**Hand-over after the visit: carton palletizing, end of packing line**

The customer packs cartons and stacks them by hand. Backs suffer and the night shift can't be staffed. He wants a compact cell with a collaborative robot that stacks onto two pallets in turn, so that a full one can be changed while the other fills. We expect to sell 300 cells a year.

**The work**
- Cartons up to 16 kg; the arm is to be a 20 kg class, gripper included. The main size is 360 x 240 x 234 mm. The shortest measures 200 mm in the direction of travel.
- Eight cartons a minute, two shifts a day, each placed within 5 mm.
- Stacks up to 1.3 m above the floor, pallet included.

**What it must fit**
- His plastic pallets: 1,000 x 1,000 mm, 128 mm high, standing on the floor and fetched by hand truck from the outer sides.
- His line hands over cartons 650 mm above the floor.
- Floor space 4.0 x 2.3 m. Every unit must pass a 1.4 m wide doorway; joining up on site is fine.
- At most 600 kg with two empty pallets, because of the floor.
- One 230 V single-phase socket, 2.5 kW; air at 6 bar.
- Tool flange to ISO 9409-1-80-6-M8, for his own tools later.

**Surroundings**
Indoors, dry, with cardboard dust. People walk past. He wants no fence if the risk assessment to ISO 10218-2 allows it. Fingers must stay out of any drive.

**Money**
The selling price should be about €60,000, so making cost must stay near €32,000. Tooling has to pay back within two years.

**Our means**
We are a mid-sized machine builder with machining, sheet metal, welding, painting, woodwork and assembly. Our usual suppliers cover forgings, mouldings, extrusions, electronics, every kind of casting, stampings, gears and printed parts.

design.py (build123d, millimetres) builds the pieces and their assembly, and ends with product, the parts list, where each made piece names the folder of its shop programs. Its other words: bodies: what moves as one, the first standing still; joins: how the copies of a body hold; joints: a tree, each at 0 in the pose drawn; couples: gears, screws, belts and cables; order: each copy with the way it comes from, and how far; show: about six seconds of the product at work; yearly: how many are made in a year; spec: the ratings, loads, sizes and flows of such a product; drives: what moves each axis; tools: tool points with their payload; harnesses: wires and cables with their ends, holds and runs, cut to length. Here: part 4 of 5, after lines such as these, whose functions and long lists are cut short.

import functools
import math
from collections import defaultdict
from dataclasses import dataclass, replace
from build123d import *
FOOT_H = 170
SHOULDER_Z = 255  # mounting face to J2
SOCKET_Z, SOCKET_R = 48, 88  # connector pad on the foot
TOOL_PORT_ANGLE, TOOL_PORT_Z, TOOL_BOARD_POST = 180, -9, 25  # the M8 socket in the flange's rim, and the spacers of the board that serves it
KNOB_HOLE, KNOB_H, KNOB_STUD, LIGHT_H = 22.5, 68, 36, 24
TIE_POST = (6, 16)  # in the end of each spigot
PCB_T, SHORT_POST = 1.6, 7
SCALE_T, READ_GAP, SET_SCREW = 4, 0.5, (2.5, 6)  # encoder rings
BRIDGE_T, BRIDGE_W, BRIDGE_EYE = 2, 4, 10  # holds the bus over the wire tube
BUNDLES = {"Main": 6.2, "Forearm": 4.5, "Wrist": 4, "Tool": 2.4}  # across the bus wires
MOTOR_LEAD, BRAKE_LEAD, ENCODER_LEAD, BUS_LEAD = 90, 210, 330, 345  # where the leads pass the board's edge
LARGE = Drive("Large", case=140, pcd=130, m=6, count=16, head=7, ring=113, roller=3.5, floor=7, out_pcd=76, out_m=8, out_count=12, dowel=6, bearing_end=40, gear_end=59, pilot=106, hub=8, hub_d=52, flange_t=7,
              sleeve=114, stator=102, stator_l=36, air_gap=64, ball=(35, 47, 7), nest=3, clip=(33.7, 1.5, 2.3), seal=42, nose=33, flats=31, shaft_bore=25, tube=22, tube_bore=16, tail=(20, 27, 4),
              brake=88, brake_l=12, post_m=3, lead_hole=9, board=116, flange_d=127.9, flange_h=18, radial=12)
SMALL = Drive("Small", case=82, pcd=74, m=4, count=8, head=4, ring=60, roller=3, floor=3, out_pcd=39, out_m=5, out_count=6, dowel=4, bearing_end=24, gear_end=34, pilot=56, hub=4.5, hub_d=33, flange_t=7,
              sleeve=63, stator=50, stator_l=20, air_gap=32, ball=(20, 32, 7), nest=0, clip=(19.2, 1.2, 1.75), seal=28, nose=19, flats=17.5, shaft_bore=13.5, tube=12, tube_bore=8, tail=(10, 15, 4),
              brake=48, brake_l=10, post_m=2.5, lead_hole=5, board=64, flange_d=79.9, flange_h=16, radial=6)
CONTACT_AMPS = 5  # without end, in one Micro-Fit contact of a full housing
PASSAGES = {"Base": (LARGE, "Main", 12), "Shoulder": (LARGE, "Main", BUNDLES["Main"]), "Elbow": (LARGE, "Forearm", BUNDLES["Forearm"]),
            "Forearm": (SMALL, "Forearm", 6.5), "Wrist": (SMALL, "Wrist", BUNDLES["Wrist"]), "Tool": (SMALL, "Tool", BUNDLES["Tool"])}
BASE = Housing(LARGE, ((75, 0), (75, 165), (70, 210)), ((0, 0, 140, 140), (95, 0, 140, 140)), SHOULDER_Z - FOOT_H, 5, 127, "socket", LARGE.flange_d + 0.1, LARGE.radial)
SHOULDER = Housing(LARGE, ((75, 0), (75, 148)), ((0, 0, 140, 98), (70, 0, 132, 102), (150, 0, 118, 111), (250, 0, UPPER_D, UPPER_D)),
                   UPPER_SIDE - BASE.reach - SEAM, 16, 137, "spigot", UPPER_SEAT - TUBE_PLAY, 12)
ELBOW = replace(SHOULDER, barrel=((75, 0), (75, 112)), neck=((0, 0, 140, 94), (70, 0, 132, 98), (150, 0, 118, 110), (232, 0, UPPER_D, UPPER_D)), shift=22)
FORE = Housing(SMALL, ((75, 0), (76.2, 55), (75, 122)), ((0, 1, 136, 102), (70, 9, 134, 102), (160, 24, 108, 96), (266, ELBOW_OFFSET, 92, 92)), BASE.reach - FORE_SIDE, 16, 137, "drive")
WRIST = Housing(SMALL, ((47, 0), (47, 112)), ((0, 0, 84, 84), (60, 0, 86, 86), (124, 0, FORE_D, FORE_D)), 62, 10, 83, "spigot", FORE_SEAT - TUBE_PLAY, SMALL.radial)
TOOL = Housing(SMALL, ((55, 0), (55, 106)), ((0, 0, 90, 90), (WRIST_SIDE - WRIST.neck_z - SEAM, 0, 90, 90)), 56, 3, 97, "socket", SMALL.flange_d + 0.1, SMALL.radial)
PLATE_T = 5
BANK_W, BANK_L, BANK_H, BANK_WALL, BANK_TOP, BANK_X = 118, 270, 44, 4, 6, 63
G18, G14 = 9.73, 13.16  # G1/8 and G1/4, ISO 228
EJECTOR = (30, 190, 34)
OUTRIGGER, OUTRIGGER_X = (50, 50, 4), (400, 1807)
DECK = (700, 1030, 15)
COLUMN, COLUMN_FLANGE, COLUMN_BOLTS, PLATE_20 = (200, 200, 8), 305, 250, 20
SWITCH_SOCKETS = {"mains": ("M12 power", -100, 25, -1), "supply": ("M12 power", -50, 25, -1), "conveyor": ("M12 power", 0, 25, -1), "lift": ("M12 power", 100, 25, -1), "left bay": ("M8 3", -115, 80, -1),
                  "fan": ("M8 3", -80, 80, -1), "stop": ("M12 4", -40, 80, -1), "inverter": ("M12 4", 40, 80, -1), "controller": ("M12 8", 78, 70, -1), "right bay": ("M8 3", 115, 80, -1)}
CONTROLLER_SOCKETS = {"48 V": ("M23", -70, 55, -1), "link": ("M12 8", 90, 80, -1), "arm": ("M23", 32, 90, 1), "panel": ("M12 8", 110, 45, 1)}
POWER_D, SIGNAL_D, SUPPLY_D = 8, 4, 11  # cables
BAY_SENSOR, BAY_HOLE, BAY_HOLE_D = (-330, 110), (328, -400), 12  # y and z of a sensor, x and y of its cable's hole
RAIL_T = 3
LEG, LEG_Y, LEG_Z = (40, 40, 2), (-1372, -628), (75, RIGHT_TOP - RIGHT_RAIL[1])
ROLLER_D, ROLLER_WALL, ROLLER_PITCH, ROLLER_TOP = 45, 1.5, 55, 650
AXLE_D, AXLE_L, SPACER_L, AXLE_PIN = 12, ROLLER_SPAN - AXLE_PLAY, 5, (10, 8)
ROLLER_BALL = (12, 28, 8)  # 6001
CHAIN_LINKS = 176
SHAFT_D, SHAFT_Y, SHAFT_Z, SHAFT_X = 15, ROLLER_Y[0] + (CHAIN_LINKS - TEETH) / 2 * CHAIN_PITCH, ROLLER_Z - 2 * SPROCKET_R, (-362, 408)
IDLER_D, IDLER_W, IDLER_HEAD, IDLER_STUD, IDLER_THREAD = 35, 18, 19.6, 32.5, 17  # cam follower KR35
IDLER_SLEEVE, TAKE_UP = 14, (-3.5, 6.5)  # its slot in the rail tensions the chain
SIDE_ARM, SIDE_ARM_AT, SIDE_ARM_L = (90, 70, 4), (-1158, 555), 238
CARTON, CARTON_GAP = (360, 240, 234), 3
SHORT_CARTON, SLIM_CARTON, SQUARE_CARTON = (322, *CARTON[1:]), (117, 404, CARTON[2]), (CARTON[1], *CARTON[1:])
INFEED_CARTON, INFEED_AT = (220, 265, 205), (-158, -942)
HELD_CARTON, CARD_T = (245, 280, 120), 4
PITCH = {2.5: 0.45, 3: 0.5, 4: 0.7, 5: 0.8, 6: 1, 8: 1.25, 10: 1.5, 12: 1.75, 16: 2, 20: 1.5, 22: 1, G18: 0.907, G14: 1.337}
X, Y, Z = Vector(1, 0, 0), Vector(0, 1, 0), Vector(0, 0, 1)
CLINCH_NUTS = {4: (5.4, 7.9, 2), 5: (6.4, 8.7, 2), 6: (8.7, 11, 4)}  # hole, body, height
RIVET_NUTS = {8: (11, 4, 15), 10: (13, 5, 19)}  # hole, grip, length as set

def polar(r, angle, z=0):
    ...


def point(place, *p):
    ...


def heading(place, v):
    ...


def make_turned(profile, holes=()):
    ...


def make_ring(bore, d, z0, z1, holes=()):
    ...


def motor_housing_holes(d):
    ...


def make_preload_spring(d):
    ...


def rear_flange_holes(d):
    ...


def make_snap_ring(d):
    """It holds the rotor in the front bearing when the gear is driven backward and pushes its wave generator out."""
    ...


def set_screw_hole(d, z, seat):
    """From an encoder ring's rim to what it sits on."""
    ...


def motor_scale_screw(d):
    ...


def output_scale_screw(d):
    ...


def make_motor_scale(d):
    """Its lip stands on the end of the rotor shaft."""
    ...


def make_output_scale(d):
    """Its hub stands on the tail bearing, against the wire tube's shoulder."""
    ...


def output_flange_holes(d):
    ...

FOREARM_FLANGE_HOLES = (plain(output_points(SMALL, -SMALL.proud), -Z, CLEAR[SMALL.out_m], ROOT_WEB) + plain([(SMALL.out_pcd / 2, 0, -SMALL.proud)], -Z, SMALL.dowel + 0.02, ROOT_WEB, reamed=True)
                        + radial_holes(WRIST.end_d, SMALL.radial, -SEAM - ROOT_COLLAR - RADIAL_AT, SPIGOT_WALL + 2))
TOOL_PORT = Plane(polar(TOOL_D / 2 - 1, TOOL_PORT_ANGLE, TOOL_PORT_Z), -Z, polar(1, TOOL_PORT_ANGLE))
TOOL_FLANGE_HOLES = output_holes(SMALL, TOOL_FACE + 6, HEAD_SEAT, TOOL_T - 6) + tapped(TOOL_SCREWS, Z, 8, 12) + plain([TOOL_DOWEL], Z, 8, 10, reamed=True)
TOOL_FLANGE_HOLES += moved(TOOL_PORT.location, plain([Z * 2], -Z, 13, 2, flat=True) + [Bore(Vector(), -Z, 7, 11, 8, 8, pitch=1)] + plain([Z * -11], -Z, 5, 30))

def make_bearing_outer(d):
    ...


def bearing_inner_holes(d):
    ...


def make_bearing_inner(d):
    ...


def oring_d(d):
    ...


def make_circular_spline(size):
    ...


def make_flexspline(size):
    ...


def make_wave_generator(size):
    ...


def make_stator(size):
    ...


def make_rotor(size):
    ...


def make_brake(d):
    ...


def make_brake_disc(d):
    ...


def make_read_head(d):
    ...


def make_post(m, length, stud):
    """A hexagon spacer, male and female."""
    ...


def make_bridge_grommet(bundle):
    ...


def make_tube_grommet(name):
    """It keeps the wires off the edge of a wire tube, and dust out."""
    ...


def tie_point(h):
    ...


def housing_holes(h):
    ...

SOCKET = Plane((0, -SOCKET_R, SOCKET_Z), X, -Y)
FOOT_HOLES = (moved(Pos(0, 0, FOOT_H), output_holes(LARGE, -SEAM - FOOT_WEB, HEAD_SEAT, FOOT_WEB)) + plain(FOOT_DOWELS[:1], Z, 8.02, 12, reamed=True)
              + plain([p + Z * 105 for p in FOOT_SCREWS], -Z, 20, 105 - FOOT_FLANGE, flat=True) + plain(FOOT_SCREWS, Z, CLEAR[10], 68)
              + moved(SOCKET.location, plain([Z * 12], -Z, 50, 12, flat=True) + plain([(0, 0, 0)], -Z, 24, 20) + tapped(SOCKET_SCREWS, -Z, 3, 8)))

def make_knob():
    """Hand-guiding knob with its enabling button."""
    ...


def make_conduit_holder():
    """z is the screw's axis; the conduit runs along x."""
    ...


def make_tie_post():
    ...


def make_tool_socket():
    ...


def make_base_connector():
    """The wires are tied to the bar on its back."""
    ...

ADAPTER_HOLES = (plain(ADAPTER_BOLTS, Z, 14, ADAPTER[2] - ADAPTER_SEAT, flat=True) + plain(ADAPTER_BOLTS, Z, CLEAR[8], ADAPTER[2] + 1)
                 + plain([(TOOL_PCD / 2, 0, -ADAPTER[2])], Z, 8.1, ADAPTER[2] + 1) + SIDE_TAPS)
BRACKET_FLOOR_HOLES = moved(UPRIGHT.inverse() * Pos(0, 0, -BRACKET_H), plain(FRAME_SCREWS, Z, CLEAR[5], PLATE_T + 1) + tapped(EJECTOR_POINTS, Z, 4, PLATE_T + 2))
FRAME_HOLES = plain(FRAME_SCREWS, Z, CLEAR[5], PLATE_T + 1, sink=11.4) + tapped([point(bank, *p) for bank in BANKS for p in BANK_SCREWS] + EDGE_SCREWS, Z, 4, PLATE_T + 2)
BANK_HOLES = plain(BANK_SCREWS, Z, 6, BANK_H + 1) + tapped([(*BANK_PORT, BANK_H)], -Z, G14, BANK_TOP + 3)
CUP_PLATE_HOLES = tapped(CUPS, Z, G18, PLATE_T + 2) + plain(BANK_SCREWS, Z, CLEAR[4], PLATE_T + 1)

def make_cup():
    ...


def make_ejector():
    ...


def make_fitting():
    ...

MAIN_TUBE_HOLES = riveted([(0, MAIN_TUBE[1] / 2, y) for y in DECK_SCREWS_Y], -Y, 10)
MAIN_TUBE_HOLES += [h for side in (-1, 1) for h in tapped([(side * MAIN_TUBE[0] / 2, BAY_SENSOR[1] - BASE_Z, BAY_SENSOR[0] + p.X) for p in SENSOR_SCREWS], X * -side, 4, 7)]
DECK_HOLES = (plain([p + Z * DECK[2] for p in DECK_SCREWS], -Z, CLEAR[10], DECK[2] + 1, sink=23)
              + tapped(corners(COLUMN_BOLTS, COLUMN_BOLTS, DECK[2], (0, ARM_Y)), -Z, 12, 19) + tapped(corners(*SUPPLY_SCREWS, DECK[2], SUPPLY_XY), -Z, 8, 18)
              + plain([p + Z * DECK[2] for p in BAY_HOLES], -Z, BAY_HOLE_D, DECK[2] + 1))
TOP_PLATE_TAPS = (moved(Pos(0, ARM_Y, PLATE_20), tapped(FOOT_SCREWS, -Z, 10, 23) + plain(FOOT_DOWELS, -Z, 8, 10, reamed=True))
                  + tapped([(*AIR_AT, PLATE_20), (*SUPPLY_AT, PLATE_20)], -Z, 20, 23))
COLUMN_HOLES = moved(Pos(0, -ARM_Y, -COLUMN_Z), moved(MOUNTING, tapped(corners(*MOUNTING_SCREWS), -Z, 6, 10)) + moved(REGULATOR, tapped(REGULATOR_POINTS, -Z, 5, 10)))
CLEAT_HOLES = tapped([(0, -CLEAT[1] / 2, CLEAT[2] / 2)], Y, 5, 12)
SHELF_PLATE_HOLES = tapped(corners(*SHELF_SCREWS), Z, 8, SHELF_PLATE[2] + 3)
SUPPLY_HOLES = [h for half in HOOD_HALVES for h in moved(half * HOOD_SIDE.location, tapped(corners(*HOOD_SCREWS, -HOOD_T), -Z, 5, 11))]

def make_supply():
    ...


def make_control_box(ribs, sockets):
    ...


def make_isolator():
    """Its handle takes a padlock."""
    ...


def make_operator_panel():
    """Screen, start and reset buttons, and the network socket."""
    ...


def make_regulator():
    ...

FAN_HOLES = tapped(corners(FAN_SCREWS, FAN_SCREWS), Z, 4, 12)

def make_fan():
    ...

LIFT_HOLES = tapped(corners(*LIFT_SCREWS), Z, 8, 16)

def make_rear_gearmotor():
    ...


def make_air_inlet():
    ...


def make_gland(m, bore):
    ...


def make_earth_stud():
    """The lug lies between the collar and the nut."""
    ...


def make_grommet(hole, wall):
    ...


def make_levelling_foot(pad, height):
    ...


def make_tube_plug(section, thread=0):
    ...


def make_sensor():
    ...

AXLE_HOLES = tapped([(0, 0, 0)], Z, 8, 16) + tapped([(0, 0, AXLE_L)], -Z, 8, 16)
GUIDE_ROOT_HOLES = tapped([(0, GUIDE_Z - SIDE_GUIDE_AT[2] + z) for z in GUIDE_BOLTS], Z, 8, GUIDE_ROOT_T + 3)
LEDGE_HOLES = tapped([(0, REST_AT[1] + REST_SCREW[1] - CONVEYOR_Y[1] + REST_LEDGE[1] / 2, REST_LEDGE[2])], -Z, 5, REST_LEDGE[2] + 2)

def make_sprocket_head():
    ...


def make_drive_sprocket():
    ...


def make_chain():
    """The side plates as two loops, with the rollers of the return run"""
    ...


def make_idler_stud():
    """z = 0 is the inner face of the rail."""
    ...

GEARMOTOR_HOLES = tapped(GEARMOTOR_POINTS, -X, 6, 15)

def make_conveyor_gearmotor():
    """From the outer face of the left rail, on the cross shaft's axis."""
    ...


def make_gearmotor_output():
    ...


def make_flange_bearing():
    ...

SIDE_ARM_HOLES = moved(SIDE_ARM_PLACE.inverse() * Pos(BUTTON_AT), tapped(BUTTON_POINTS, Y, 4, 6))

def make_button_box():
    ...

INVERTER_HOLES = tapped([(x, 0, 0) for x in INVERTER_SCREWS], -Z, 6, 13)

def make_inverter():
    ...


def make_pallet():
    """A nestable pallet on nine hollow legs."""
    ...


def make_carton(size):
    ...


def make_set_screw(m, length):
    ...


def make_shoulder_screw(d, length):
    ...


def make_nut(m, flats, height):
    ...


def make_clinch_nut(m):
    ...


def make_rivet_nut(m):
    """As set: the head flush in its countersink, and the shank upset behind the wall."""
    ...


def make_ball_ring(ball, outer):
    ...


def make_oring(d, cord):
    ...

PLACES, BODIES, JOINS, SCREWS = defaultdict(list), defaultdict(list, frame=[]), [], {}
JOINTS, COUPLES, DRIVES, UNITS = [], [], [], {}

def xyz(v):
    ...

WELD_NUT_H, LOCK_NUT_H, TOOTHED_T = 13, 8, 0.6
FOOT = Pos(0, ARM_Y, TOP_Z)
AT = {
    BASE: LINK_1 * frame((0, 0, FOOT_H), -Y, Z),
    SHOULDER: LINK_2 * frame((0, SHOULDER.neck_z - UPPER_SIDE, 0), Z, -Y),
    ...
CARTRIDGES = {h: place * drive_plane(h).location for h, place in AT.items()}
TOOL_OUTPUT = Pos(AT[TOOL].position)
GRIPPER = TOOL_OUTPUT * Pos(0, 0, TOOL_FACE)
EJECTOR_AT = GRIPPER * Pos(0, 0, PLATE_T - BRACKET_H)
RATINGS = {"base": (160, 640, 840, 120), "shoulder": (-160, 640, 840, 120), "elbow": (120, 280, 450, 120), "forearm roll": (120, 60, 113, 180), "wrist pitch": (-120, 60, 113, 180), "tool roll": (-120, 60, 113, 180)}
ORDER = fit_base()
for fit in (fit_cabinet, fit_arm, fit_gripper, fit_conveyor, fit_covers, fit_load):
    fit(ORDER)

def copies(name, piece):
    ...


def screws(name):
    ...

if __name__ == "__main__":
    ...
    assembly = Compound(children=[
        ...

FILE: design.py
        *copies("Large snap ring", make_snap_ring(LARGE)),  # Large snap ring
        *copies("Large gear seal", make_oring(oring_d(LARGE), 1.5)),  # Large gear seal
        *copies("Large preload spring", make_preload_spring(LARGE)),  # Large preload spring
        *copies("Large tail inner", make_ball_ring(LARGE.tail, False)),  # Large tail inner
        *copies("Large tail outer", make_ball_ring(LARGE.tail, True)),  # Large tail outer
        *copies("Large brake", make_brake(LARGE)),  # Large brake
        *copies("Large brake disc", make_brake_disc(LARGE)),  # Large brake disc
        *copies("Large read head", make_read_head(LARGE)),  # Large read head
        *copies("Large motor encoder ring", make_motor_scale(LARGE)),  # Large motor encoder ring

        *copies("Large output encoder ring", make_output_scale(LARGE)),  # Large output encoder ring
        *copies("Large long spacer", make_post(*LARGE.long_post)),  # Large long spacer
        *copies("Large short spacer", make_post(LARGE.post_m, SHORT_POST, 6)),  # Large short spacer
        *copies("Small ball inner", make_ball_ring(SMALL.ball, False)),  # Small ball inner
        *copies("Small ball outer", make_ball_ring(SMALL.ball, True)),  # Small ball outer
        *copies("Small shaft seal", make_ring(SMALL.ball[0], SMALL.seal, SMALL.front_ball - 6, SMALL.front_ball - 2)),  # Small shaft seal
        *copies("Small snap ring", make_snap_ring(SMALL)),  # Small snap ring
        *copies("Small gear seal", make_oring(oring_d(SMALL), 1.5)),  # Small gear seal
        *copies("Small preload spring", make_preload_spring(SMALL)),  # Small preload spring
        *copies("Small tail inner", make_ball_ring(SMALL.tail, False)),  # Small tail inner
        *copies("Small tail outer", make_ball_ring(SMALL.tail, True)),  # Small tail outer
        *copies("Small brake", make_brake(SMALL)),  # Small brake
        *copies("Small brake disc", make_brake_disc(SMALL)),  # Small brake disc
        *copies("Small read head", make_read_head(SMALL)),  # Small read head
        *copies("Small motor encoder ring", make_motor_scale(SMALL)),  # Small motor encoder ring
        *copies("Small output encoder ring", make_output_scale(SMALL)),  # Small output encoder ring
        *copies("Small long spacer", make_post(*SMALL.long_post)),  # Small long spacer
        *copies("Small short spacer", make_post(SMALL.post_m, SHORT_POST, 6)),  # Small short spacer
        *copies("Elbow brake", make_brake(LARGE)),  # Elbow brake
        *copies("Elbow brake disc", make_brake_disc(LARGE)),  # Elbow brake disc
        *copies("Set screw", make_set_screw(*SET_SCREW)),  # Set screw
        *copies("Tool board spacer", make_post(SMALL.post_m, TOOL_BOARD_POST, 6)),  # Tool board spacer
        *copies("Main bridge grommet", make_bridge_grommet(BUNDLES["Main"])),  # Main bridge grommet
        *copies("Forearm bridge grommet", make_bridge_grommet(BUNDLES["Forearm"])),  # Forearm bridge grommet
        *copies("Wrist bridge grommet", make_bridge_grommet(BUNDLES["Wrist"])),  # Wrist bridge grommet
        *copies("Tool bridge grommet", make_bridge_grommet(BUNDLES["Tool"])),  # Tool bridge grommet
        *copies("Base tube grommet", make_tube_grommet("Base")),  # Base tube grommet
        *copies("Shoulder tube grommet", make_tube_grommet("Shoulder")),  # Shoulder tube grommet
        *copies("Elbow tube grommet", make_tube_grommet("Elbow")),  # Elbow tube grommet
        *copies("Forearm tube grommet", make_tube_grommet("Forearm")),  # Forearm tube grommet
        *copies("Wrist tube grommet", make_tube_grommet("Wrist")),  # Wrist tube grommet
        *copies("Tool tube grommet", make_tube_grommet("Tool")),  # Tool tube grommet
        *copies("Tool socket", make_tool_socket()),  # Tool socket
        *copies("Stator 40", make_stator(40)),  # Stator 40
        *copies("Rotor 40", make_rotor(40)),  # Rotor 40
        *copies("Bearing ring 40", make_bearing_outer(LARGE)),  # Bearing ring 40
        *copies("Output ring 40", make_bearing_inner(LARGE)),  # Output ring 40
        *copies("Circular spline 40", make_circular_spline(40)),  # Circular spline 40
        *copies("Flexspline 40", make_flexspline(40)),  # Flexspline 40
        *copies("Wave generator 40", make_wave_generator(40)),  # Wave generator 40
        *copies("Stator 32", make_stator(32)),  # Stator 32
        *copies("Rotor 32", make_rotor(32)),  # Rotor 32
        *copies("Bearing ring 32", make_bearing_outer(LARGE)),  # Bearing ring 32
        *copies("Output ring 32", make_bearing_inner(LARGE)),  # Output ring 32
        *copies("Circular spline 32", make_circular_spline(32)),  # Circular spline 32
        *copies("Flexspline 32", make_flexspline(32)),  # Flexspline 32
        *copies("Wave generator 32", make_wave_generator(32)),  # Wave generator 32
        *copies("Stator 20", make_stator(20)),  # Stator 20
        *copies("Rotor 20", make_rotor(20)),  # Rotor 20
        *copies("Bearing ring 20", make_bearing_outer(SMALL)),  # Bearing ring 20
        *copies("Output ring 20", make_bearing_inner(SMALL)),  # Output ring 20
        *copies("Circular spline 20", make_circular_spline(20)),  # Circular spline 20
        *copies("Flexspline 20", make_flexspline(20)),  # Flexspline 20
        *copies("Wave generator 20", make_wave_generator(20)),  # Wave generator 20
        *copies("Weld nut", make_nut(16, 24, WELD_NUT_H)),  # Weld nut
        *copies("Lock nut", make_nut(16, 24, LOCK_NUT_H)),  # Lock nut
        *copies("Locking nut M5", make_nut(5, 8, 6.2)),  # Locking nut M5
        *copies("Rivet nut M8", make_rivet_nut(8)),  # Rivet nut M8
        *copies("Rivet nut M10", make_rivet_nut(10)),  # Rivet nut M10
        *copies("Levelling foot", make_levelling_foot(90, 110)),  # Levelling foot
        *copies("Machine foot", make_levelling_foot(80, 75)),  # Machine foot
        *copies("Outrigger plug", make_tube_plug(OUTRIGGER)),  # Outrigger plug
        *copies("Side arm plug", make_tube_plug(SIDE_ARM)),  # Side arm plug
        *copies("Leg insert", make_tube_plug(LEG, 16)),  # Leg insert
        *copies("Switch box", make_control_box(4, SWITCH_SOCKETS)),  # Switch box
        *copies("Controller", make_control_box(12, CONTROLLER_SOCKETS)),  # Controller
        *copies("Isolator", make_isolator()),  # Isolator
        *copies("Operator panel", make_operator_panel()),  # Operator panel
        *copies("Power supply", make_supply()),  # Power supply
        *copies("Air regulator", make_regulator()),  # Air regulator
        *copies("Air inlet", make_air_inlet()),  # Air inlet
        *copies("Fan", make_fan()),  # Fan
        *copies("Cable gland", make_gland(20, POWER_D)),  # Cable gland
        *copies("Sensor gland", make_gland(12, SIGNAL_D)),  # Sensor gland
        *copies("Conduit gland", make_gland(20, SUPPLY_D)),  # Conduit gland
        *copies("Cable gland nut", make_nut(20, 26, 6)),  # Cable gland nut
        *copies("Sensor gland nut", make_nut(12, 17, 5)),  # Sensor gland nut
        *copies("Earth stud", make_earth_stud()),  # Earth stud
        *copies("Toothed washer", make_ring(5.3, 10, 0, TOOTHED_T)),  # Toothed washer
        *copies("Sensor grommet", make_grommet(24, RAIL_T)),  # Sensor grommet
        *copies("Deck grommet", make_grommet(BAY_HOLE_D, DECK[2])),  # Deck grommet
        *copies("Clinch nut M4", make_clinch_nut(4)),  # Clinch nut M4
        *copies("Clinch nut M5", make_clinch_nut(5)),  # Clinch nut M5
        *copies("Clinch nut M6", make_clinch_nut(6)),  # Clinch nut M6
        *copies("Rear gearmotor", make_rear_gearmotor()),  # Rear gearmotor
        *copies("Photo sensor", make_sensor()),  # Photo sensor
        *copies("Arrival sensor", make_sensor()),  # Arrival sensor
        *copies("Dowel 8x20", make_ring(0, 8, 0, 20)),  # Dowel 8x20
        *copies("Dowel 8x16", make_ring(0, 8, 0, 16)),  # Dowel 8x16
        *copies("Shaft pin", make_ring(3, 5, 0, 24)),  # Shaft pin
        *copies("Base connector", make_base_connector()),  # Base connector
        *copies("Conduit holder", make_conduit_holder()),  # Conduit holder
        *copies("Tie post", make_tie_post()),  # Tie post
        *copies("Guiding knob", make_knob()),  # Guiding knob
        *copies("Light ring", make_ring(KNOB_HOLE, 74, 0, LIGHT_H)),  # Light ring
        *copies("Knob nut", make_nut(22, 26, 4)),  # Knob nut
        *copies("Ejector", make_ejector()),  # Ejector
        *copies("Vacuum fitting", make_fitting()),  # Vacuum fitting
        *copies("Suction cup", make_cup()),  # Suction cup
        *copies("Inverter", make_inverter()),  # Inverter
        *copies("Button box", make_button_box()),  # Button box
        *copies("Stop button", make_turned([(0, -12), (11, -12), (11, 0), (15, 0), (15, 8), (8, 8), (8, 16), (13, 16), (13, 28, 5), (0, 28)])),  # Stop button
        *copies("Conveyor gearmotor", make_conveyor_gearmotor()),  # Conveyor gearmotor
        *copies("Gearmotor output", make_gearmotor_output()),  # Gearmotor output
        *copies("Flange bearing", make_flange_bearing()),  # Flange bearing
        *copies("Flange bearing ring", make_ring(SHAFT_D + 0.04, 24, 2, 18.5)),  # Flange bearing ring
        *copies("Drive sprocket", make_drive_sprocket()),  # Drive sprocket
        *copies("Sprocket head", make_sprocket_head()),  # Sprocket head
        *copies("Chain", make_chain()),  # Chain
        *copies("Idler stud", make_idler_stud()),  # Idler stud
        *copies("Idler roller", make_ring(20.1, IDLER_D, -(IDLER_HEAD + IDLER_W) / 2, (IDLER_W - IDLER_HEAD) / 2)),  # Idler roller
        *copies("Idler sleeve", make_ring(16.5, 28, 0, IDLER_SLEEVE)),  # Idler sleeve
        *copies("Idler nut", make_nut(16, 24, LOCK_NUT_H)),  # Idler nut
        *copies("Roller ring", make_oring(ROLLER_D - 1, 4)),  # Roller ring
        *copies("Roller bearing outer", make_ball_ring(ROLLER_BALL, True)),  # Roller bearing outer
        *copies("Roller bearing inner", make_ball_ring(ROLLER_BALL, False)),  # Roller bearing inner
        *copies("Axle spacer", make_ring(AXLE_D - 0.04, 16, 0, SPACER_L)),  # Axle spacer
        *copies("Shoulder screw", make_shoulder_screw(*AXLE_PIN)),  # Shoulder screw
        *copies("Pallet", make_pallet()),  # Pallet
        *copies("Carton", make_carton(CARTON)),  # Carton
        *copies("Short carton", make_carton(SHORT_CARTON)),  # Short carton
        *copies("Slim carton", make_carton(SLIM_CARTON)),  # Slim carton
        *copies("Square carton", make_carton(SQUARE_CARTON)),  # Square carton
        *copies("Infeed carton", make_carton(INFEED_CARTON)),  # Infeed carton
        *copies("Held carton", make_carton(HELD_CARTON)),  # Held carton
        *screws("Countersunk screw M5x12"),  # Countersunk screw M5x12
        *screws("Countersunk screw M5x25"),  # Countersunk screw M5x25
        *screws("Countersunk screw M10x35"),  # Countersunk screw M10x35
        *screws("Cap screw M2.5x6"),  # Cap screw M2.5x6
        *screws("Cap screw M2.5x12"),  # Cap screw M2.5x12
        *screws("Cap screw M3x6"),  # Cap screw M3x6
        *screws("Cap screw M3x10"),  # Cap screw M3x10
        *screws("Cap screw M3x14"),  # Cap screw M3x14
        *screws("Cap screw M4x20"),  # Cap screw M4x20
        *screws("Cap screw M4x40"),  # Cap screw M4x40
        *screws("Cap screw M4x45"),  # Cap screw M4x45
        *screws("Cap screw M4x55"),  # Cap screw M4x55
        *screws("Cap screw M5x12"),  # Cap screw M5x12
        *screws("Cap screw M5x16"),  # Cap screw M5x16
        *screws("Cap screw M5x30"),  # Cap screw M5x30
        *screws("Cap screw M6x12"),  # Cap screw M6x12
        *screws("Cap screw M6x14"),  # Cap screw M6x14
        *screws("Cap screw M6x70"),  # Cap screw M6x70
        *screws("Cap screw M8x16"),  # Cap screw M8x16
        *screws("Cap screw M8x25"),  # Cap screw M8x25
        *screws("Cap screw M8x110"),  # Cap screw M8x110
        *screws("Cap screw M10x30"),  # Cap screw M10x30
        *screws("Cap screw M12x35"),  # Cap screw M12x35
        *screws("Button screw M4x8"),  # Button screw M4x8
        *screws("Button screw M4x10"),  # Button screw M4x10
        *screws("Button screw M5x8"),  # Button screw M5x8
        *screws("Button screw M5x12"),  # Button screw M5x12
        *screws("Button screw M6x16"),  # Button screw M6x16
        *screws("Button screw M8x16"),  # Button screw M8x16
        *screws("Button screw M8x20"),  # Button screw M8x20
    ])


# ---------------------------------------------------------------- the product
S235, DC01, A356, AL6061, AL7075, POM, NBR = "mild steel S235", "steel DC01", "aluminium A356", "aluminium 6061-T6", "aluminium 7075-T6", "acetal (POM)", "rubber NBR"
WHITE, GREY, PALE, BLACK, ORANGE = "#f0f0f3 paint", "#73736d paint", "#c3c4bc paint", "#222325 paint", "#f5a21f paint"
GLOSS, BLUE, RUBBER, BARE, STEEL, DARK, ZINC = "#141416 plastic", "#1746c8 plastic", "black rubber", "aluminium", "steel", "blackened steel", "zinc steel"
MOTORS = {40: "frameless servo motor 102 x 36, 48 V 1650 W, 5 N m, 12 N m peak", 32: "frameless servo motor 102 x 24, 48 V 800 W, 3.2 N m, 7 N m peak", 20: "frameless servo motor 50 x 20, 48 V 240 W, 0.63 N m, 1.7 N m peak"}
# The gear maker builds his standard long-cup gear sets into rings of the arm maker's sizes; teeth, rollers and the output lip seal aren't drawn
REDUCERS = {size: f"strain wave reducer size {size}, {ratio}:1, hollow, with two-row crossed-roller output bearing" for size, ratio in ((40, 160), (32, 120), (20, 120))}
# Each brake holds its joint's worst static load, and slips below its gear's peak: 800, 420 and 96 N m at the joints.
BRAKES = {size: f"spring-applied hollow brake {torque} N m, 48 V {watts} W" for size, torque, watts in ((40, 5, 10), (32, 3.5, 10), (20, 0.8, 5))}
ENCODERS = {d: f"dual magnetic ring encoder, 20 bit absolute, 3.3 V, set screw hubs, bore {d.tail[0]}" for d in (LARGE, SMALL)}
GUIDING_KNOB = "hand-guiding knob M22 with enabling button and light ring"
STOP_BUTTON = "latching stop button in a box, two break contacts, 24 V"
IDLER = "cam follower bearing KR35"
CONVEYOR_GEARMOTOR = "three-phase gear motor 230 V 250 W, 15:1, hollow output"


def thread(m, z0, z1, male=False, pitch=None):
    return {"male": male, "d": m, "pitch": pitch or PITCH[m], "from": [0, 0, z0], "to": [0, 0, z1]}


def threads(holes):
    return [{"male": False, "d": h.m, "pitch": h.pitch or PITCH[h.m], "from": xyz(h.at), "to": xyz(h.at + h.along * h.thread)} for h in holes if h.m]


def spacer_threads(m, length, stud):
    return [thread(m, 0, -stud, True), thread(m, length, length - 5.5)]


def made(material, finish, holes=(), **more):
    return {"material": material, "finish": finish, **({"threads": threads(holes)} if holes else {}), **more}


def bought(name, finish, material, grams, listed=(), **more):
    return {"bought": name, "finish": finish, "material": material, "grams": grams, **({"threads": listed} if listed else {}), **more}


def carton(size):
    w, d, h = size
    return bought(f"empty carton {w} x {d} x {h}", "#c49a70 paint", "card", round((3 * w * d + 2 * h * (w + d)) * 0.0005), prop=True)


PIECES = {
    "Cross tube": made(S235, BLACK),
    "Main tube": made(S235, BLACK, MAIN_TUBE_HOLES),
    "Outrigger": made(S235, BLACK),
    "Deck": made(S235, GREY, DECK_HOLES),
    "Cleat": made(S235, GREY, CLEAT_HOLES),
    "Column flange": made(S235, GREY),
    "Column": made(S235, GREY, COLUMN_HOLES),
    "Top plate": made(S235, GREY, TOP_PLATE_TAPS),
    "Fairlead": made(POM, GLOSS),
    "Mounting plate": made("galvanised steel DX51D", ZINC),
    "Front shell": made(DC01, GREY),
    "Rear shell": made(DC01, GREY),
    "Front panel": made(DC01, GREY),
    "Side panel": made(DC01, GREY),
    "Gearmotor shelf": made(S235, ZINC),  # plated, so that its screws earth it to the column
    "Shelf arm": made(S235, GREY),
    "Shelf plate": made(S235, GREY, SHELF_PLATE_HOLES),
    "Vented hood": made(DC01, PALE),
    # The castings are used as cast: the shoulder's peak puts about 20 MPa in a neck's wall, against a yield of 85, and screws go about two diameters deep.
    "Arm foot": made(A356, WHITE, FOOT_HOLES),
    "Base housing": made(A356, WHITE, housing_holes(BASE)),
    "Shoulder housing": made(A356, WHITE, housing_holes(SHOULDER)),
    "Elbow housing": made(A356, WHITE, housing_holes(ELBOW)),
    "Forearm housing": made(A356, WHITE, housing_holes(FORE)),
    "Wrist housing": made(A356, WHITE, housing_holes(WRIST)),
    "Tool housing": made(A356, WHITE, housing_holes(TOOL)),
    "Upper tube": made(AL6061, WHITE),
    "Forearm tube": made(AL6061, WHITE),
    "Upper trim ring": made("stainless steel 304", "stainless steel", flexible=True),
    "Forearm trim ring": made("stainless steel 304", "stainless steel", flexible=True),
    "Shoulder band": made("silicone", "white plastic"),
    "Wrist band": made("silicone", "white plastic"),
    "Base cap": made("ABS", GLOSS),
    "Shoulder cap": made("ABS", GLOSS),
    "Elbow cap": made("ABS", GLOSS),
    "Wrist cap": made("ABS", GLOSS),
    "Tool cap": made("ABS", GLOSS),
    "Elbow cover": made("ABS", GLOSS),
    "Base gasket": made("foam", RUBBER),
    "Large gasket": made("foam", RUBBER),
    "Wrist gasket": made("foam", RUBBER),
    "Tool gasket": made("foam", RUBBER),
    "Cover gasket": made("foam", RUBBER),
    "Large motor housing": made(AL6061, BARE, motor_housing_holes(LARGE)),
    "Large rear flange": made(AL6061, BARE, rear_flange_holes(LARGE)),
    "Large rotor shaft": made("steel C45", STEEL),
    "Large wire tube": made(S235, STEEL),
    "Large output flange": made(AL7075, BARE, output_flange_holes(LARGE)),
    "Large drive board": made("FR4", "green plastic"),
    "Small motor housing": made(AL6061, BARE, motor_housing_holes(SMALL)),
    "Small rear flange": made(AL6061, BARE, rear_flange_holes(SMALL)),
    "Small rotor shaft": made("steel C45", STEEL),
    "Small wire tube": made(S235, STEEL),
    "Small output flange": made(AL7075, BARE, output_flange_holes(SMALL)),
    "Small drive board": made("FR4", "green plastic"),
    "Large wire bridge": made("PC V0", GLOSS),
    "Small wire bridge": made("PC V0", GLOSS),
    "Forearm flange": made(AL7075, BARE, FOREARM_FLANGE_HOLES),
    "Tool board": made("FR4", "green plastic"),
    "Tool flange": made(AL7075, BARE, TOOL_FLANGE_HOLES),
    "Centring ring": made(AL6061, BARE),
    "Gripper adapter": made(AL6061, BARE, ADAPTER_HOLES),
    "Gripper bracket": made("aluminium 5052-H32", BARE, BRACKET_FLOOR_HOLES),
    "Edge bar": made(AL6061, BARE),
    "Cross bar": made(AL6061, BARE),
    "Gripper frame": made(AL6061, BARE, FRAME_HOLES),
    "Cup bank": made(POM, BLUE, BANK_HOLES),
    "Cup plate": made(AL6061, "#1746c8 paint", CUP_PLATE_HOLES),
    "Bank gasket": made(NBR, RUBBER),
    "Left rail": made(S235, PALE),
    "Right rail": made(S235, PALE),
    "End stop": made(S235, PALE),
    "End plate": made(S235, PALE),
    "Leg": made(S235, PALE),
    "Side brace": made(S235, PALE),
    "Cross brace": made(S235, PALE),
    "Cross member": made(S235, PALE),
    "Side arm": made(S235, PALE, SIDE_ARM_HOLES),
    "Chain guide": made(POM, BLUE),
    "Wear strip": made(POM, BLUE),
    "Cross shaft": made("steel C45", STEEL),
    "Roller tube": made(S235, ZINC),
    "Roller hub": made(AL6061, BARE),
    "Roller axle": made("free-cutting steel 11SMnPb30", STEEL, AXLE_HOLES),
    "Chain guard": made(DC01, ORANGE),
    "Inner guard": made(DC01, PALE),
    "Sprocket cover": made(DC01, PALE),
    "Guard end": made(DC01, ORANGE),
    "Guard flap": made(DC01, ORANGE),
    "Side guide": made(S235, ORANGE),
    "Guide end": made(S235, ORANGE),
    "Guide root": made(S235, ORANGE, GUIDE_ROOT_HOLES),
    "Guide spacer": made(S235, PALE),
    "Guide backing": made(S235, PALE),
    "Rest ledge": made(S235, PALE, LEDGE_HOLES),
    "Carton rest": made(S235, ZINC),
    "Large ball inner": bought("ball bearing 6807-2Z, 35 x 47 x 7", STEEL, "steel", 14),
    "Large ball outer": bought("ball bearing 6807-2Z, 35 x 47 x 7", STEEL, "steel", 14),
    "Large shaft seal": bought("radial shaft seal 35 x 42 x 4", RUBBER, "rubber NBR", 5),
    "Large snap ring": bought("snap ring (circlip without lugs) SW 35", DARK, "spring steel", 3, flexible=True),
    "Large gear seal": bought("O-ring 114.5 x 1.5", RUBBER, "rubber NBR", 1),
    "Large preload spring": bought("wave washer for a 47 bearing, 150 N", DARK, "spring steel", 1, flexible=True),
    "Large tail inner": bought("ball bearing 6704-2RS, 20 x 27 x 4", STEEL, "steel", 1.5),
    "Large tail outer": bought("ball bearing 6704-2RS, 20 x 27 x 4", STEEL, "steel", 4.5),
    "Large brake": bought(BRAKES[40], DARK, "steel", 390),
    "Large brake disc": bought(BRAKES[40], STEEL, "steel", 70),
    "Large read head": bought(ENCODERS[LARGE], "green plastic", "FR4", 30),
    "Large motor encoder ring": bought(ENCODERS[LARGE], DARK, "steel", 35, threads(set_screw_hole(LARGE, *motor_scale_screw(LARGE)))),
    "Large output encoder ring": bought(ENCODERS[LARGE], DARK, "steel", 55, threads(set_screw_hole(LARGE, *output_scale_screw(LARGE)))),
    "Large long spacer": bought("hexagon spacer M3 x 18, male and female", ZINC, "steel", 4, spacer_threads(*LARGE.long_post)),
    "Large short spacer": bought("hexagon spacer M3 x 7, male and female", ZINC, "steel", 1, spacer_threads(LARGE.post_m, SHORT_POST, 6)),
    "Small ball inner": {"bought": "BEARING 6804"},
    "Small ball outer": {"bought": "BEARING 6804"},
    "Small shaft seal": bought("radial shaft seal 20 x 28 x 4", RUBBER, "rubber NBR", 2),
    "Small snap ring": bought("snap ring (circlip without lugs) SW 20", DARK, "spring steel", 1, flexible=True),
    "Small gear seal": bought("O-ring 62.5 x 1.5", RUBBER, "rubber NBR", 1),
    "Small preload spring": bought("wave washer for a 32 bearing, 80 N", DARK, "spring steel", 1, flexible=True),
    "Small tail inner": bought("ball bearing 6700-2RS, 10 x 15 x 4", STEEL, "steel", 0.5),
    "Small tail outer": bought("ball bearing 6700-2RS, 10 x 15 x 4", STEEL, "steel", 1.5),
    "Small brake": bought(BRAKES[20], DARK, "steel", 90),
    "Small brake disc": bought(BRAKES[20], STEEL, "steel", 15),
    "Small read head": bought(ENCODERS[SMALL], "green plastic", "FR4", 10),
    "Small motor encoder ring": bought(ENCODERS[SMALL], DARK, "steel", 20, threads(set_screw_hole(SMALL, *motor_scale_screw(SMALL)))),
    "Small output encoder ring": bought(ENCODERS[SMALL], DARK, "steel", 28, threads(set_screw_hole(SMALL, *output_scale_screw(SMALL)))),
    "Small long spacer": bought("hexagon spacer M2.5 x 16, male and female", ZINC, "steel", 3, spacer_threads(*SMALL.long_post)),
    "Small short spacer": bought("hexagon spacer M2.5 x 7, male and female", ZINC, "steel", 1, spacer_threads(SMALL.post_m, SHORT_POST, 6)),
    "Elbow brake": bought(BRAKES[32], DARK, "steel", 390),
    "Elbow brake disc": bought(BRAKES[32], STEEL, "steel", 70),
    "Set screw": {"bought": "ISO4026 M2.5x6"},
    "Tool board spacer": bought("hexagon spacer M2.5 x 25, male and female", ZINC, "steel", 4, spacer_threads(SMALL.post_m, TOOL_BOARD_POST, 6)),
    **{f"{name} bridge grommet": bought(f"grommet {BRIDGE_EYE} x {BRIDGE_T}, bore {d}", RUBBER, "rubber", 0.4) for name, d in BUNDLES.items()},
    **{f"{name} tube grommet": bought(f"plug grommet {d.tube_bore}, bore {bore}", RUBBER, "rubber", 1) for name, (d, _, bore) in PASSAGES.items()},
    "Tool socket": bought("panel socket M8, 5 pins, with leads, 30 V 3 A", "nickel", "brass", 8, [thread(8, -6, 0, True, 1)]),
    "Stator 40": bought(MOTORS[40], "copper", "steel", 1080),
    "Rotor 40": bought(MOTORS[40], DARK, "steel", 460),
    "Bearing ring 40": bought(REDUCERS[40], STEEL, "steel", 1200),
    "Output ring 40": bought(REDUCERS[40], STEEL, "steel", 1100, threads(bearing_inner_holes(LARGE))),
    "Circular spline 40": bought(REDUCERS[40], DARK, "steel", 960),
    "Flexspline 40": bought(REDUCERS[40], STEEL, "steel", 210),
    "Wave generator 40": bought(REDUCERS[40], STEEL, "steel", 530),
    "Stator 32": bought(MOTORS[32], "copper", "steel", 730),
    "Rotor 32": bought(MOTORS[32], DARK, "steel", 280),
    "Bearing ring 32": bought(REDUCERS[32], STEEL, "steel", 1200),
    "Output ring 32": bought(REDUCERS[32], STEEL, "steel", 1100, threads(bearing_inner_holes(LARGE))),
    "Circular spline 32": bought(REDUCERS[32], DARK, "steel", 1000),
    "Flexspline 32": bought(REDUCERS[32], STEEL, "steel", 150),
    "Wave generator 32": bought(REDUCERS[32], STEEL, "steel", 260),
    "Stator 20": bought(MOTORS[20], "copper", "steel", 150),
    "Rotor 20": bought(MOTORS[20], DARK, "steel", 45),
    "Bearing ring 20": bought(REDUCERS[20], STEEL, "steel", 350),
    "Output ring 20": bought(REDUCERS[20], STEEL, "steel", 250, threads(bearing_inner_holes(SMALL))),
    "Circular spline 20": bought(REDUCERS[20], DARK, "steel", 230),
    "Flexspline 20": bought(REDUCERS[20], STEEL, "steel", 50),
    "Wave generator 20": bought(REDUCERS[20], STEEL, "steel", 75),
    "Weld nut": bought("weld nut DIN 929 M16", BLACK, "mild steel S235", 28, [thread(16, 0, WELD_NUT_H)]),
    "Lock nut": {"bought": "ISO4035 M16"},
    "Locking nut M5": {"bought": "ISO7040 M5"},
    **{f"Rivet nut M{m}": bought(f"knurled countersunk rivet nut M{m}", ZINC, "steel", m, [thread(m, -grip - 2, -length)], set=True) for m, (_, grip, length) in RIVET_NUTS.items()},
    "Levelling foot": bought("levelling foot M16, pad 90", GLOSS, "steel", 280, [thread(16, 31, 110, True)]),
    "Machine foot": bought("steel machine foot M16, pad 80", ZINC, "steel", 650, [thread(16, 31, 75, True)]),
    "Outrigger plug": bought("ribbed tube plug 50 x 50", GLOSS, "HDPE", 15),
    "Side arm plug": bought("ribbed tube plug 90 x 70", "#c3c4bc plastic", "HDPE", 35),
    "Leg insert": bought("threaded tube insert 40 x 40, M16", "#c3c4bc plastic", "PA6-GF30", 50, [thread(16, -22, 3)]),
    "Switch box": bought("switch and safety box 230 V 16 A with breakers, mains filter, two-channel stop relay with delayed contacts, contactors, 24 V supply and I/O", PALE, "steel", 7000),
    "Controller": bought("robot controller 48 V 40 A with braking shunt, slow 20 A breaker, terminated CAN and safe torque off", BLACK, "steel", 6000),
    "Isolator": bought("lockable rotary isolator switch, two poles and an earth terminal, 230 V 20 A, shrouded, for a panel", "#c8281e plastic", "PA6", 150),
    "Operator panel": bought("operator panel 24 V 3 W with touch screen, start and reset buttons and network socket", GLOSS, "ABS", 300),
    "Power supply": bought("power supply 230 V to 48 V 2000 W with fuse, in a floor case", BLACK, "steel", 24000, threads(SUPPLY_HOLES)),
    "Air regulator": bought("filter regulator with dump valve G1/4, 6 bar", BARE, "aluminium", 600),
    "Air inlet": bought("bulkhead air coupling M20 with shut-off valve", "brass", "brass", 300, [thread(20, -PLATE_20 - 8, 0, True)]),
    "Fan": bought("fan 120 x 25, 24 V 4 W", GLOSS, "PBT-GF30", 160, threads(FAN_HOLES)),
    "Cable gland": bought("cable gland M20 for 8 mm", GLOSS, "PA6", 10, [thread(20, -9, 0, True)]),
    "Sensor gland": bought("cable gland M12 for 4 mm", GLOSS, "PA6", 4, [thread(12, -9, 0, True, 1.5)]),
    "Conduit gland": bought("cable gland M20 for 11 mm", GLOSS, "PA6", 10, [thread(20, -9, 0, True)]),
    "Cable gland nut": bought("gland lock nut M20", GLOSS, "PA6", 2, [thread(20, 0, 6)]),
    "Sensor gland nut": bought("gland lock nut M12", GLOSS, "PA6", 1, [thread(12, 0, 5, pitch=1.5)]),
    "Earth stud": bought("flanged earth weld stud M6 with lock washer and nut", "copper", S235, 10),
    "Toothed washer": bought("serrated earthing washer DIN 6798 A, M5", ZINC, "spring steel", 0.3),
    "Sensor grommet": bought("grommet 24 x 3", RUBBER, "rubber", 2),
    "Deck grommet": bought("grommet 12 x 15", RUBBER, "rubber", 2),
    **{f"Clinch nut M{m}": {"bought": f"CLINCH M{m}"} for m in CLINCH_NUTS},
    "Rear gearmotor": bought("worm gearmotor 230 V 550 W, 30:1, output capped", "#566060 paint", "aluminium", 19000, threads(LIFT_HOLES)),
    "Photo sensor": bought("photoelectric sensor 24 V PNP", "#2a6aa8 plastic", "ABS", 40),
    "Arrival sensor": bought("capacitive proximity sensor 24 V PNP", GLOSS, "ABS", 40),
    "Dowel 8x20": {"bought": "ISO2338 8x20"},
    "Dowel 8x16": {"bought": "ISO2338 8x16"},
    "Shaft pin": bought("spring pin ISO 8752, 5 x 24", DARK, "spring steel", 2),
    "Base connector": bought("angled hybrid power and data connector, 48 V 40 A", GLOSS, "zinc", 180),
    "Conduit holder": bought("conduit holder NW14", GLOSS, "PA6", 8),
    "Tie post": bought("screw-in cable tie post M3", ZINC, "steel", 2, [thread(3, -6, 0, True)]),
    "Guiding knob": bought(GUIDING_KNOB, GLOSS, "ABS", 110, [thread(22, -KNOB_STUD, 0, True)]),
    "Light ring": bought(GUIDING_KNOB, "white plastic", "PC", 40),
    "Knob nut": bought("panel nut M22 x 1", ZINC, "brass", 5, [thread(22, 0, 4)]),
    "Ejector": bought("two-port vacuum ejector 220 L/min with normally open valve, blow-off, silencer and vacuum switch, 24 V 4 W", BARE, "aluminium", 380),
    "Vacuum fitting": bought("push-in fitting G1/4 for 8 mm tube", "brass", "brass", 14, [thread(G14, -BANK_TOP, 0, True)]),
    "Suction cup": bought("bellows suction cup 42 with G1/8 stem, filter and check valve", BLUE, "silicone", 14, [thread(G18, 0, PLATE_T, True)]),
    "Inverter": bought("frequency inverter 230 V 400 W with safe torque off and sensor inputs, vented case", "#dcdcd8 paint", "steel", 4500, threads(INVERTER_HOLES)),

    "Button box": bought(STOP_BUTTON, "#f2a51e plastic", "PC", 130),
    "Stop button": bought(STOP_BUTTON, GLOSS, "PA6", 40),
    "Conveyor gearmotor": bought(CONVEYOR_GEARMOTOR, "#74787a paint", "aluminium", 8500, threads(GEARMOTOR_HOLES)),
    "Gearmotor output": bought(CONVEYOR_GEARMOTOR, STEEL, "steel", 300),
    "Flange bearing": bought("two-bolt flange ball bearing KFL002, bore 15", ZINC, "zinc", 110),
    "Flange bearing ring": bought("two-bolt flange ball bearing KFL002, bore 15", STEEL, "steel", 40),
    "Drive sprocket": bought("hub sprocket 06B, 14 teeth, bore 15", STEEL, "steel", 190),
    "Sprocket head": bought("roller sprocket head 06B, 14 teeth, for tube 45", ZINC, "steel", 230),
    "Chain": bought(f"roller chain 06B-1, {CHAIN_LINKS} links", DARK, "steel", 700),
    "Idler stud": bought(IDLER, STEEL, "steel", 90, [thread(16, IDLER_STUD - IDLER_THREAD, IDLER_STUD, True, 1.5)]),
    "Idler roller": bought(IDLER, STEEL, "steel", 80),
    "Idler sleeve": bought("spacer sleeve 16.5 x 28 x 14", ZINC, "steel", 44),
    "Idler nut": {"bought": "ISO4035 M16x1.5"},
    "Roller ring": bought("O-ring 38 x 4", "#2c3a26 plastic", "rubber NBR", 2),
    "Roller bearing outer": {"bought": "BEARING 6001"},
    "Roller bearing inner": {"bought": "BEARING 6001"},
    "Axle spacer": bought("push-on sleeve for a 12 shaft, 16 x 5", GLOSS, "PA6", 1),
    "Shoulder screw": bought("socket shoulder screw 10 x 8, M8", DARK, "steel", 20, [thread(8, -13, 0, True)]),
    "Pallet": bought("nestable plastic pallet 1000 x 1000", BLUE, "HDPE", 7000, prop=True),
    "Carton": carton(CARTON),
    "Short carton": carton(SHORT_CARTON),
    "Slim carton": carton(SLIM_CARTON),
    "Square carton": carton(SQUARE_CARTON),
    "Infeed carton": carton(INFEED_CARTON),
    "Held carton": carton(HELD_CARTON),
    **{name: {"bought": f"{standard} M{m}x{length}"} for name, (standard, m, length) in SCREWS.items()},
}


# ---------------------------------------------------------------- wiring
HARNESSES, WORLD = [], Location()


def end(on, by, place, p, out, **more):
    return {"on": on, "by": by, "at": xyz(point(place, p)), "out": xyz(heading(place, out)), **more}


def hold(place, p, along, **how):
    return {**how, "at": xyz(point(place, p)), "along": xyz(heading(place, along))}


def way(place, *points):
    return [point(place, p) for p in points]


def harness(name, lengths, route, after="Photo sensor-2", covers=(), **contents):
    """From end "a" through points and holds to end "b", with a free length and a cover for each span. The cabinet is wired before the arm and the conveyor are there."""
    runs, holds, run = [], {}, ["a"]
    for stop in route[1:]:
        if not isinstance(stop, dict):
            run.append(xyz(stop))
            continue
        k, to = len(runs), "b" if stop is route[-1] else f"h{len(runs) + 1}"
        via = [run[0], lengths[k], *run[1:], to]
        runs.append({"via": via, "cover": covers[k]} if covers and covers[k] else via)
        holds[to], run = stop, [to]
    HARNESSES.append({"name": name, "after": after, "ends": {"a": route[0], "b": holds.pop("b")}, "holds": holds, "runs": runs, **contents})


def wires(rows, pins=None):
    """Rows of net, wire and amps, in the order of end b's pins; pins: those of end a, if they differ."""
    return [[net, f"a.{pins[k] if pins else k + 1}", f"b.{k + 1}", wire, amps] for k, (net, wire, amps) in enumerate(rows)]


def cable(kind, d, cores="", amps=0.1):
    rows = [[net, str(k), str(k), colour, 0 if net == "PE" else amps] for k, (net, colour) in enumerate((c.split(":") for c in cores.split()), 1)]
    return [{"kind": kind, "d": d, "from": "a", "to": "b", **({"cores": rows} if rows else {})}]


def bus(pairs, amps, gauge=18, plus="+48V"):
    side = lambda rail, colour, *signals: [(rail, f"AWG{gauge} PTFE {colour}", round(amps / pairs, 1))] * pairs + [(net, "AWG26 PTFE " + c, 0.05) for net, c in signals]
    return side(plus, "red", ("CANH", "yellow twisted pair"), ("STO1", "orange")) + side("GND", "black", ("CANL", "green twisted pair"), ("STO2", "violet"))


def header(h, ref, **more):
    return {"board": UNITS[h]["board"], "ref": ref, "keyed": "label " + ref, **more}


def eye(h):
    return hold(CARTRIDGES[h], (0, 0, h.drive.bridge_z + BRIDGE_T / 2), Z, by=UNITS[h]["eye"])


def mouth(h):
    return hold(CARTRIDGES[h], (0, 0, 2), Z, by=UNITS[h]["mouth"])


def over_shaft(h):
    """From the plug J1 into the bridge's eye, from where the wires go down the tube."""
    d = h.drive
    top = d.board_z + PCB_T
    return [*way(CARTRIDGES[h], (-0.22 * d.board, 0, top + 25), (-0.05 * d.board, 0, top + 23)), eye(h)]


def past_board(h):
    """From the plug J2 over the board's edge, and down beside the brake."""
    d = h.drive
    top, gap = d.board_z + PCB_T, d.board / 2 + (1 if d is LARGE else 2.5)
    return way(CARTRIDGES[h], polar(0.42 * d.board, -9, top + 24), polar(gap - 1, BUS_LEAD, top + 16), polar(gap, BUS_LEAD, top), polar(gap + 1, BUS_LEAD, d.brake_end))


def wire_joint(joint, h):
    d, unit, place = h.drive, UNITS[h], CARTRIDGES[h]
    top, rim, after = d.board_z + PCB_T, d.board / 2, unit["board"]
    strands, brake, encoder = (3, 60, 50) if d is LARGE else (1, 50, 45)
    rows = math.ceil(unit["amps"] / strands / CONTACT_AMPS)

    def lead(on, angle, pitch, start, *spots):
        first = end(unit[on], "lead", place, polar(start[0], angle, start[1]), Z, row=xyz(heading(place, polar(1, angle - 90))), pitch=pitch)
        return [first, *way(place, *[polar(r, angle, z) for r, z in spots])]

    # A large motor has three or six wires and contacts side by side in each phase.
    phases = [(p, "AWG20 PTFE " + colour, unit["amps"] / rows / strands) for p, colour in zip("UVW", ("red", "white", "black")) for _ in range(strands)] * rows
    route = lead("stator", MOTOR_LEAD, 0.6 / rows, (d.lead_r, unit["winding"]), (d.lead_r, d.brake_z), (rim - 3, d.head_z), (rim + 1, top), (rim + 1, top + 17), (rim - 5, top + 23))
    harness(f"{joint} motor", [round(top - unit["winding"] + 38 + 3 * strands)], [*route, header(h, "J3", fitted_in_place=True)], after, ["sleeve"], wires=wires(phases))
    route = lead("brake", BRAKE_LEAD, 1, (d.lead_r, d.brake_end), (rim - 1.5, d.board_z - 1), (rim - 2, top + 9), (rim - 7, top + 15))
    harness(f"{joint} brake", [brake], [*route, header(h, "J4")], after, wires=wires([("+48B", "AWG26 PTFE red", 0.2), ("BRAKE", "AWG26 PTFE blue", 0.2)]))
    signals = zip("+3V3 GND SCK MISO CS1 CS2".split(), "red black yellow green white grey".split())
    route = lead("read head", ENCODER_LEAD, 0.8, (rim - 1.5, d.head_z + PCB_T), (rim - 1.5, top + 9), (rim - 7, top + 15))
    harness(f"{joint} encoder", [encoder], [*route, header(h, "J5")], after, wires=wires([(net, "AWG28 PTFE " + colour, 0.05) for net, colour in signals]))


def wire_arm():
    """The bus runs from board to board through the hollow shafts, as loose wires that twist between two holds"""
    for joint, h in zip(RATINGS, AT):
        wire_joint(joint.capitalize(), h)
    post = lambda h, d: hold(AT[h] * h.mouth.location, tie_point(h) - X * (TIE_POST[0] + d) / 2 - Z * TIE_POST[1] / 2, Z, tie=UNITS[h]["post"], after=UNITS[h]["post"])
    pins = end("Base connector-1", "solder", FOOT * SOCKET.location, (0, 0, 0), -Z, pitch=1.5, row=[1, 0, 0])
    relief = hold(FOOT * SOCKET.location, (0, 0, -28), Z, tie="Base connector-1")
    threaded = lambda h, **more: header(h, "J1", fitted_in_place=True, **more)
    route = [pins, relief, *way(FOOT, (0, -30, SOCKET_Z + 12), (0, -5, 100), (0, 0, FOOT_H), (0, 0, SHOULDER_Z)), *over_shaft(BASE)[::-1], threaded(BASE)]
    harness("Base bus", [28, 305, 55], route, "Base connector-1", wires=wires(bus(4, 20)))
    route = [header(BASE, "J2"), *past_board(BASE), point(AT[BASE], 64, -4, BASE.neck_z + 12), mouth(SHOULDER), *over_shaft(SHOULDER)[::-1], threaded(SHOULDER)]
    harness("Shoulder bus", [140, 150, 55], route, "@shoulder joint", wires=wires(bus(4, 20)))
    route = [*past_board(SHOULDER), point(AT[SHOULDER], 85, -12, 91), post(SHOULDER, 7), post(ELBOW, 7), point(AT[ELBOW], 85, -8, 76), *past_board(ELBOW)[::-1]]
    harness("Upper arm bus", [330, 480, 300], [header(SHOULDER, "J2"), *route, header(ELBOW, "J2")], "@elbow joint", ("ties", "braid", "ties"), wires=wires(bus(4, 20)))
    # The forearm's cartridge is plugged before it goes into the neck, where the spare length lies.
    early = UNITS[FORE]["eye"]
    route = [*over_shaft(ELBOW), mouth(ELBOW), *way(AT[FORE], (-20, -10, 60), (-35, 15, 85), (0, 45, 80), (45, 20, 55), (90, 15, 65))]
    fused = wires(bus(3, 15, 20, "+48F>+48V"), (13, 14, 15, 5, 6, 7, 8, 9, 11, 12))
    harness("Elbow bus", [55, 150, 300], [threaded(ELBOW), *route, header(FORE, "J2", after=early)], "@forearm roll cartridge", (None, None, "ties"), wires=fused)
    route = [*over_shaft(FORE), *way(CARTRIDGES[FORE], (0, 0, 50), (0, 0, -15)), post(WRIST, 5), point(AT[WRIST], 60, 0, WRIST.neck_z + 12), *past_board(WRIST)[::-1]]
    harness("Forearm bus", [41, 535, 200], [threaded(FORE, after=early), *route, header(WRIST, "J2")], "@wrist joint", (None, None, "ties"), wires=wires(bus(3, 10.5, 20)))
    route = [*over_shaft(WRIST), mouth(WRIST), point(AT[TOOL], 48, 0, TOOL.neck_z + 3), *past_board(TOOL)[::-1]]
    harness("Wrist bus", [41, 113, 120], [threaded(WRIST), *route, header(TOOL, "J2")], "@tool joint", wires=wires(bus(3, 5.5, 22)))


def wire_tool():
    """The tool board keeps the tool and the knob off the arm's bus"""
    place, top = CARTRIDGES[TOOL], SMALL.bridge_z + BRIDGE_T + TOOL_BOARD_POST + PCB_T
    plug = lambda ref, **more: {"board": "Tool board-1", "ref": ref, **more}
    fine = lambda nets, colours, amps: [(net, "AWG26 PTFE " + colour, amps) for net, colour in zip(nets.split(), colours.split(", "))]
    route = way(place, polar(34, 245, top - 18), polar(37, 245, top), polar(33, 245, top + 14))
    harness("Tool feed", [65], [header(TOOL, "J6"), *route, plug("J1")], "Tool board-1", wires=wires(fine("+48T GND CANH CANL", "red, black, yellow twisted pair, green twisted pair", 0.3)))
    nets, colours = "+24T OUT1 GND OUT2 IN1", "brown, white, blue, black, grey"
    port = TOOL_OUTPUT * TOOL_PORT.location
    route = [end("Tool socket-1", "lead", port, (0, 0, -3), -Z, pitch=0.4), *way(port, (0, 0, -25), (0, 0, -43)), mouth(TOOL), eye(TOOL), *way(place, (0, 0, top), (6, 0, top + 8), (16, 0, top + 13))]
    harness("Tool bus", [60, 113, 65], [*route, plug("J2", fitted_in_place=True)], "Tool socket-1", wires=wires(fine(nets, colours, 0.3)))
    route = [end("Guiding knob-1", "lead", PLACES["Guiding knob"][0], (-11, 0, 3 - KNOB_STUD), -X, pitch=1, row=xyz(heading(place, Y))),
             *way(place, (-28, 6, top + 14), (-28, 26, top + 12), (-10, 33, top + 14), (0, 25, top + 14)), plug("J3")]
    harness("Knob", [85], route, "@tool joint", wires=wires(fine("+24V LIGHT IN2 IN3", "red, blue, white, grey", 0.05)))
    route = [end("Tool socket-1", "M8 5", port, (0, 0, 8), Z), *way(GRIPPER, (-110, 8, 6), (-112, 45, -30), (-65, 62, -55)), end("Ejector-1", "lead", EJECTOR_AT, (-EJECTOR[0] / 2, 62, 17), -X)]
    cores = " ".join(f"{net}:{colour}" for net, colour in zip(nets.split(), colours.split(", ")))
    harness("Ejector", [190], route, "@gripper", cables=cable("5x0.14 cable", 4.5, cores, 0.2))
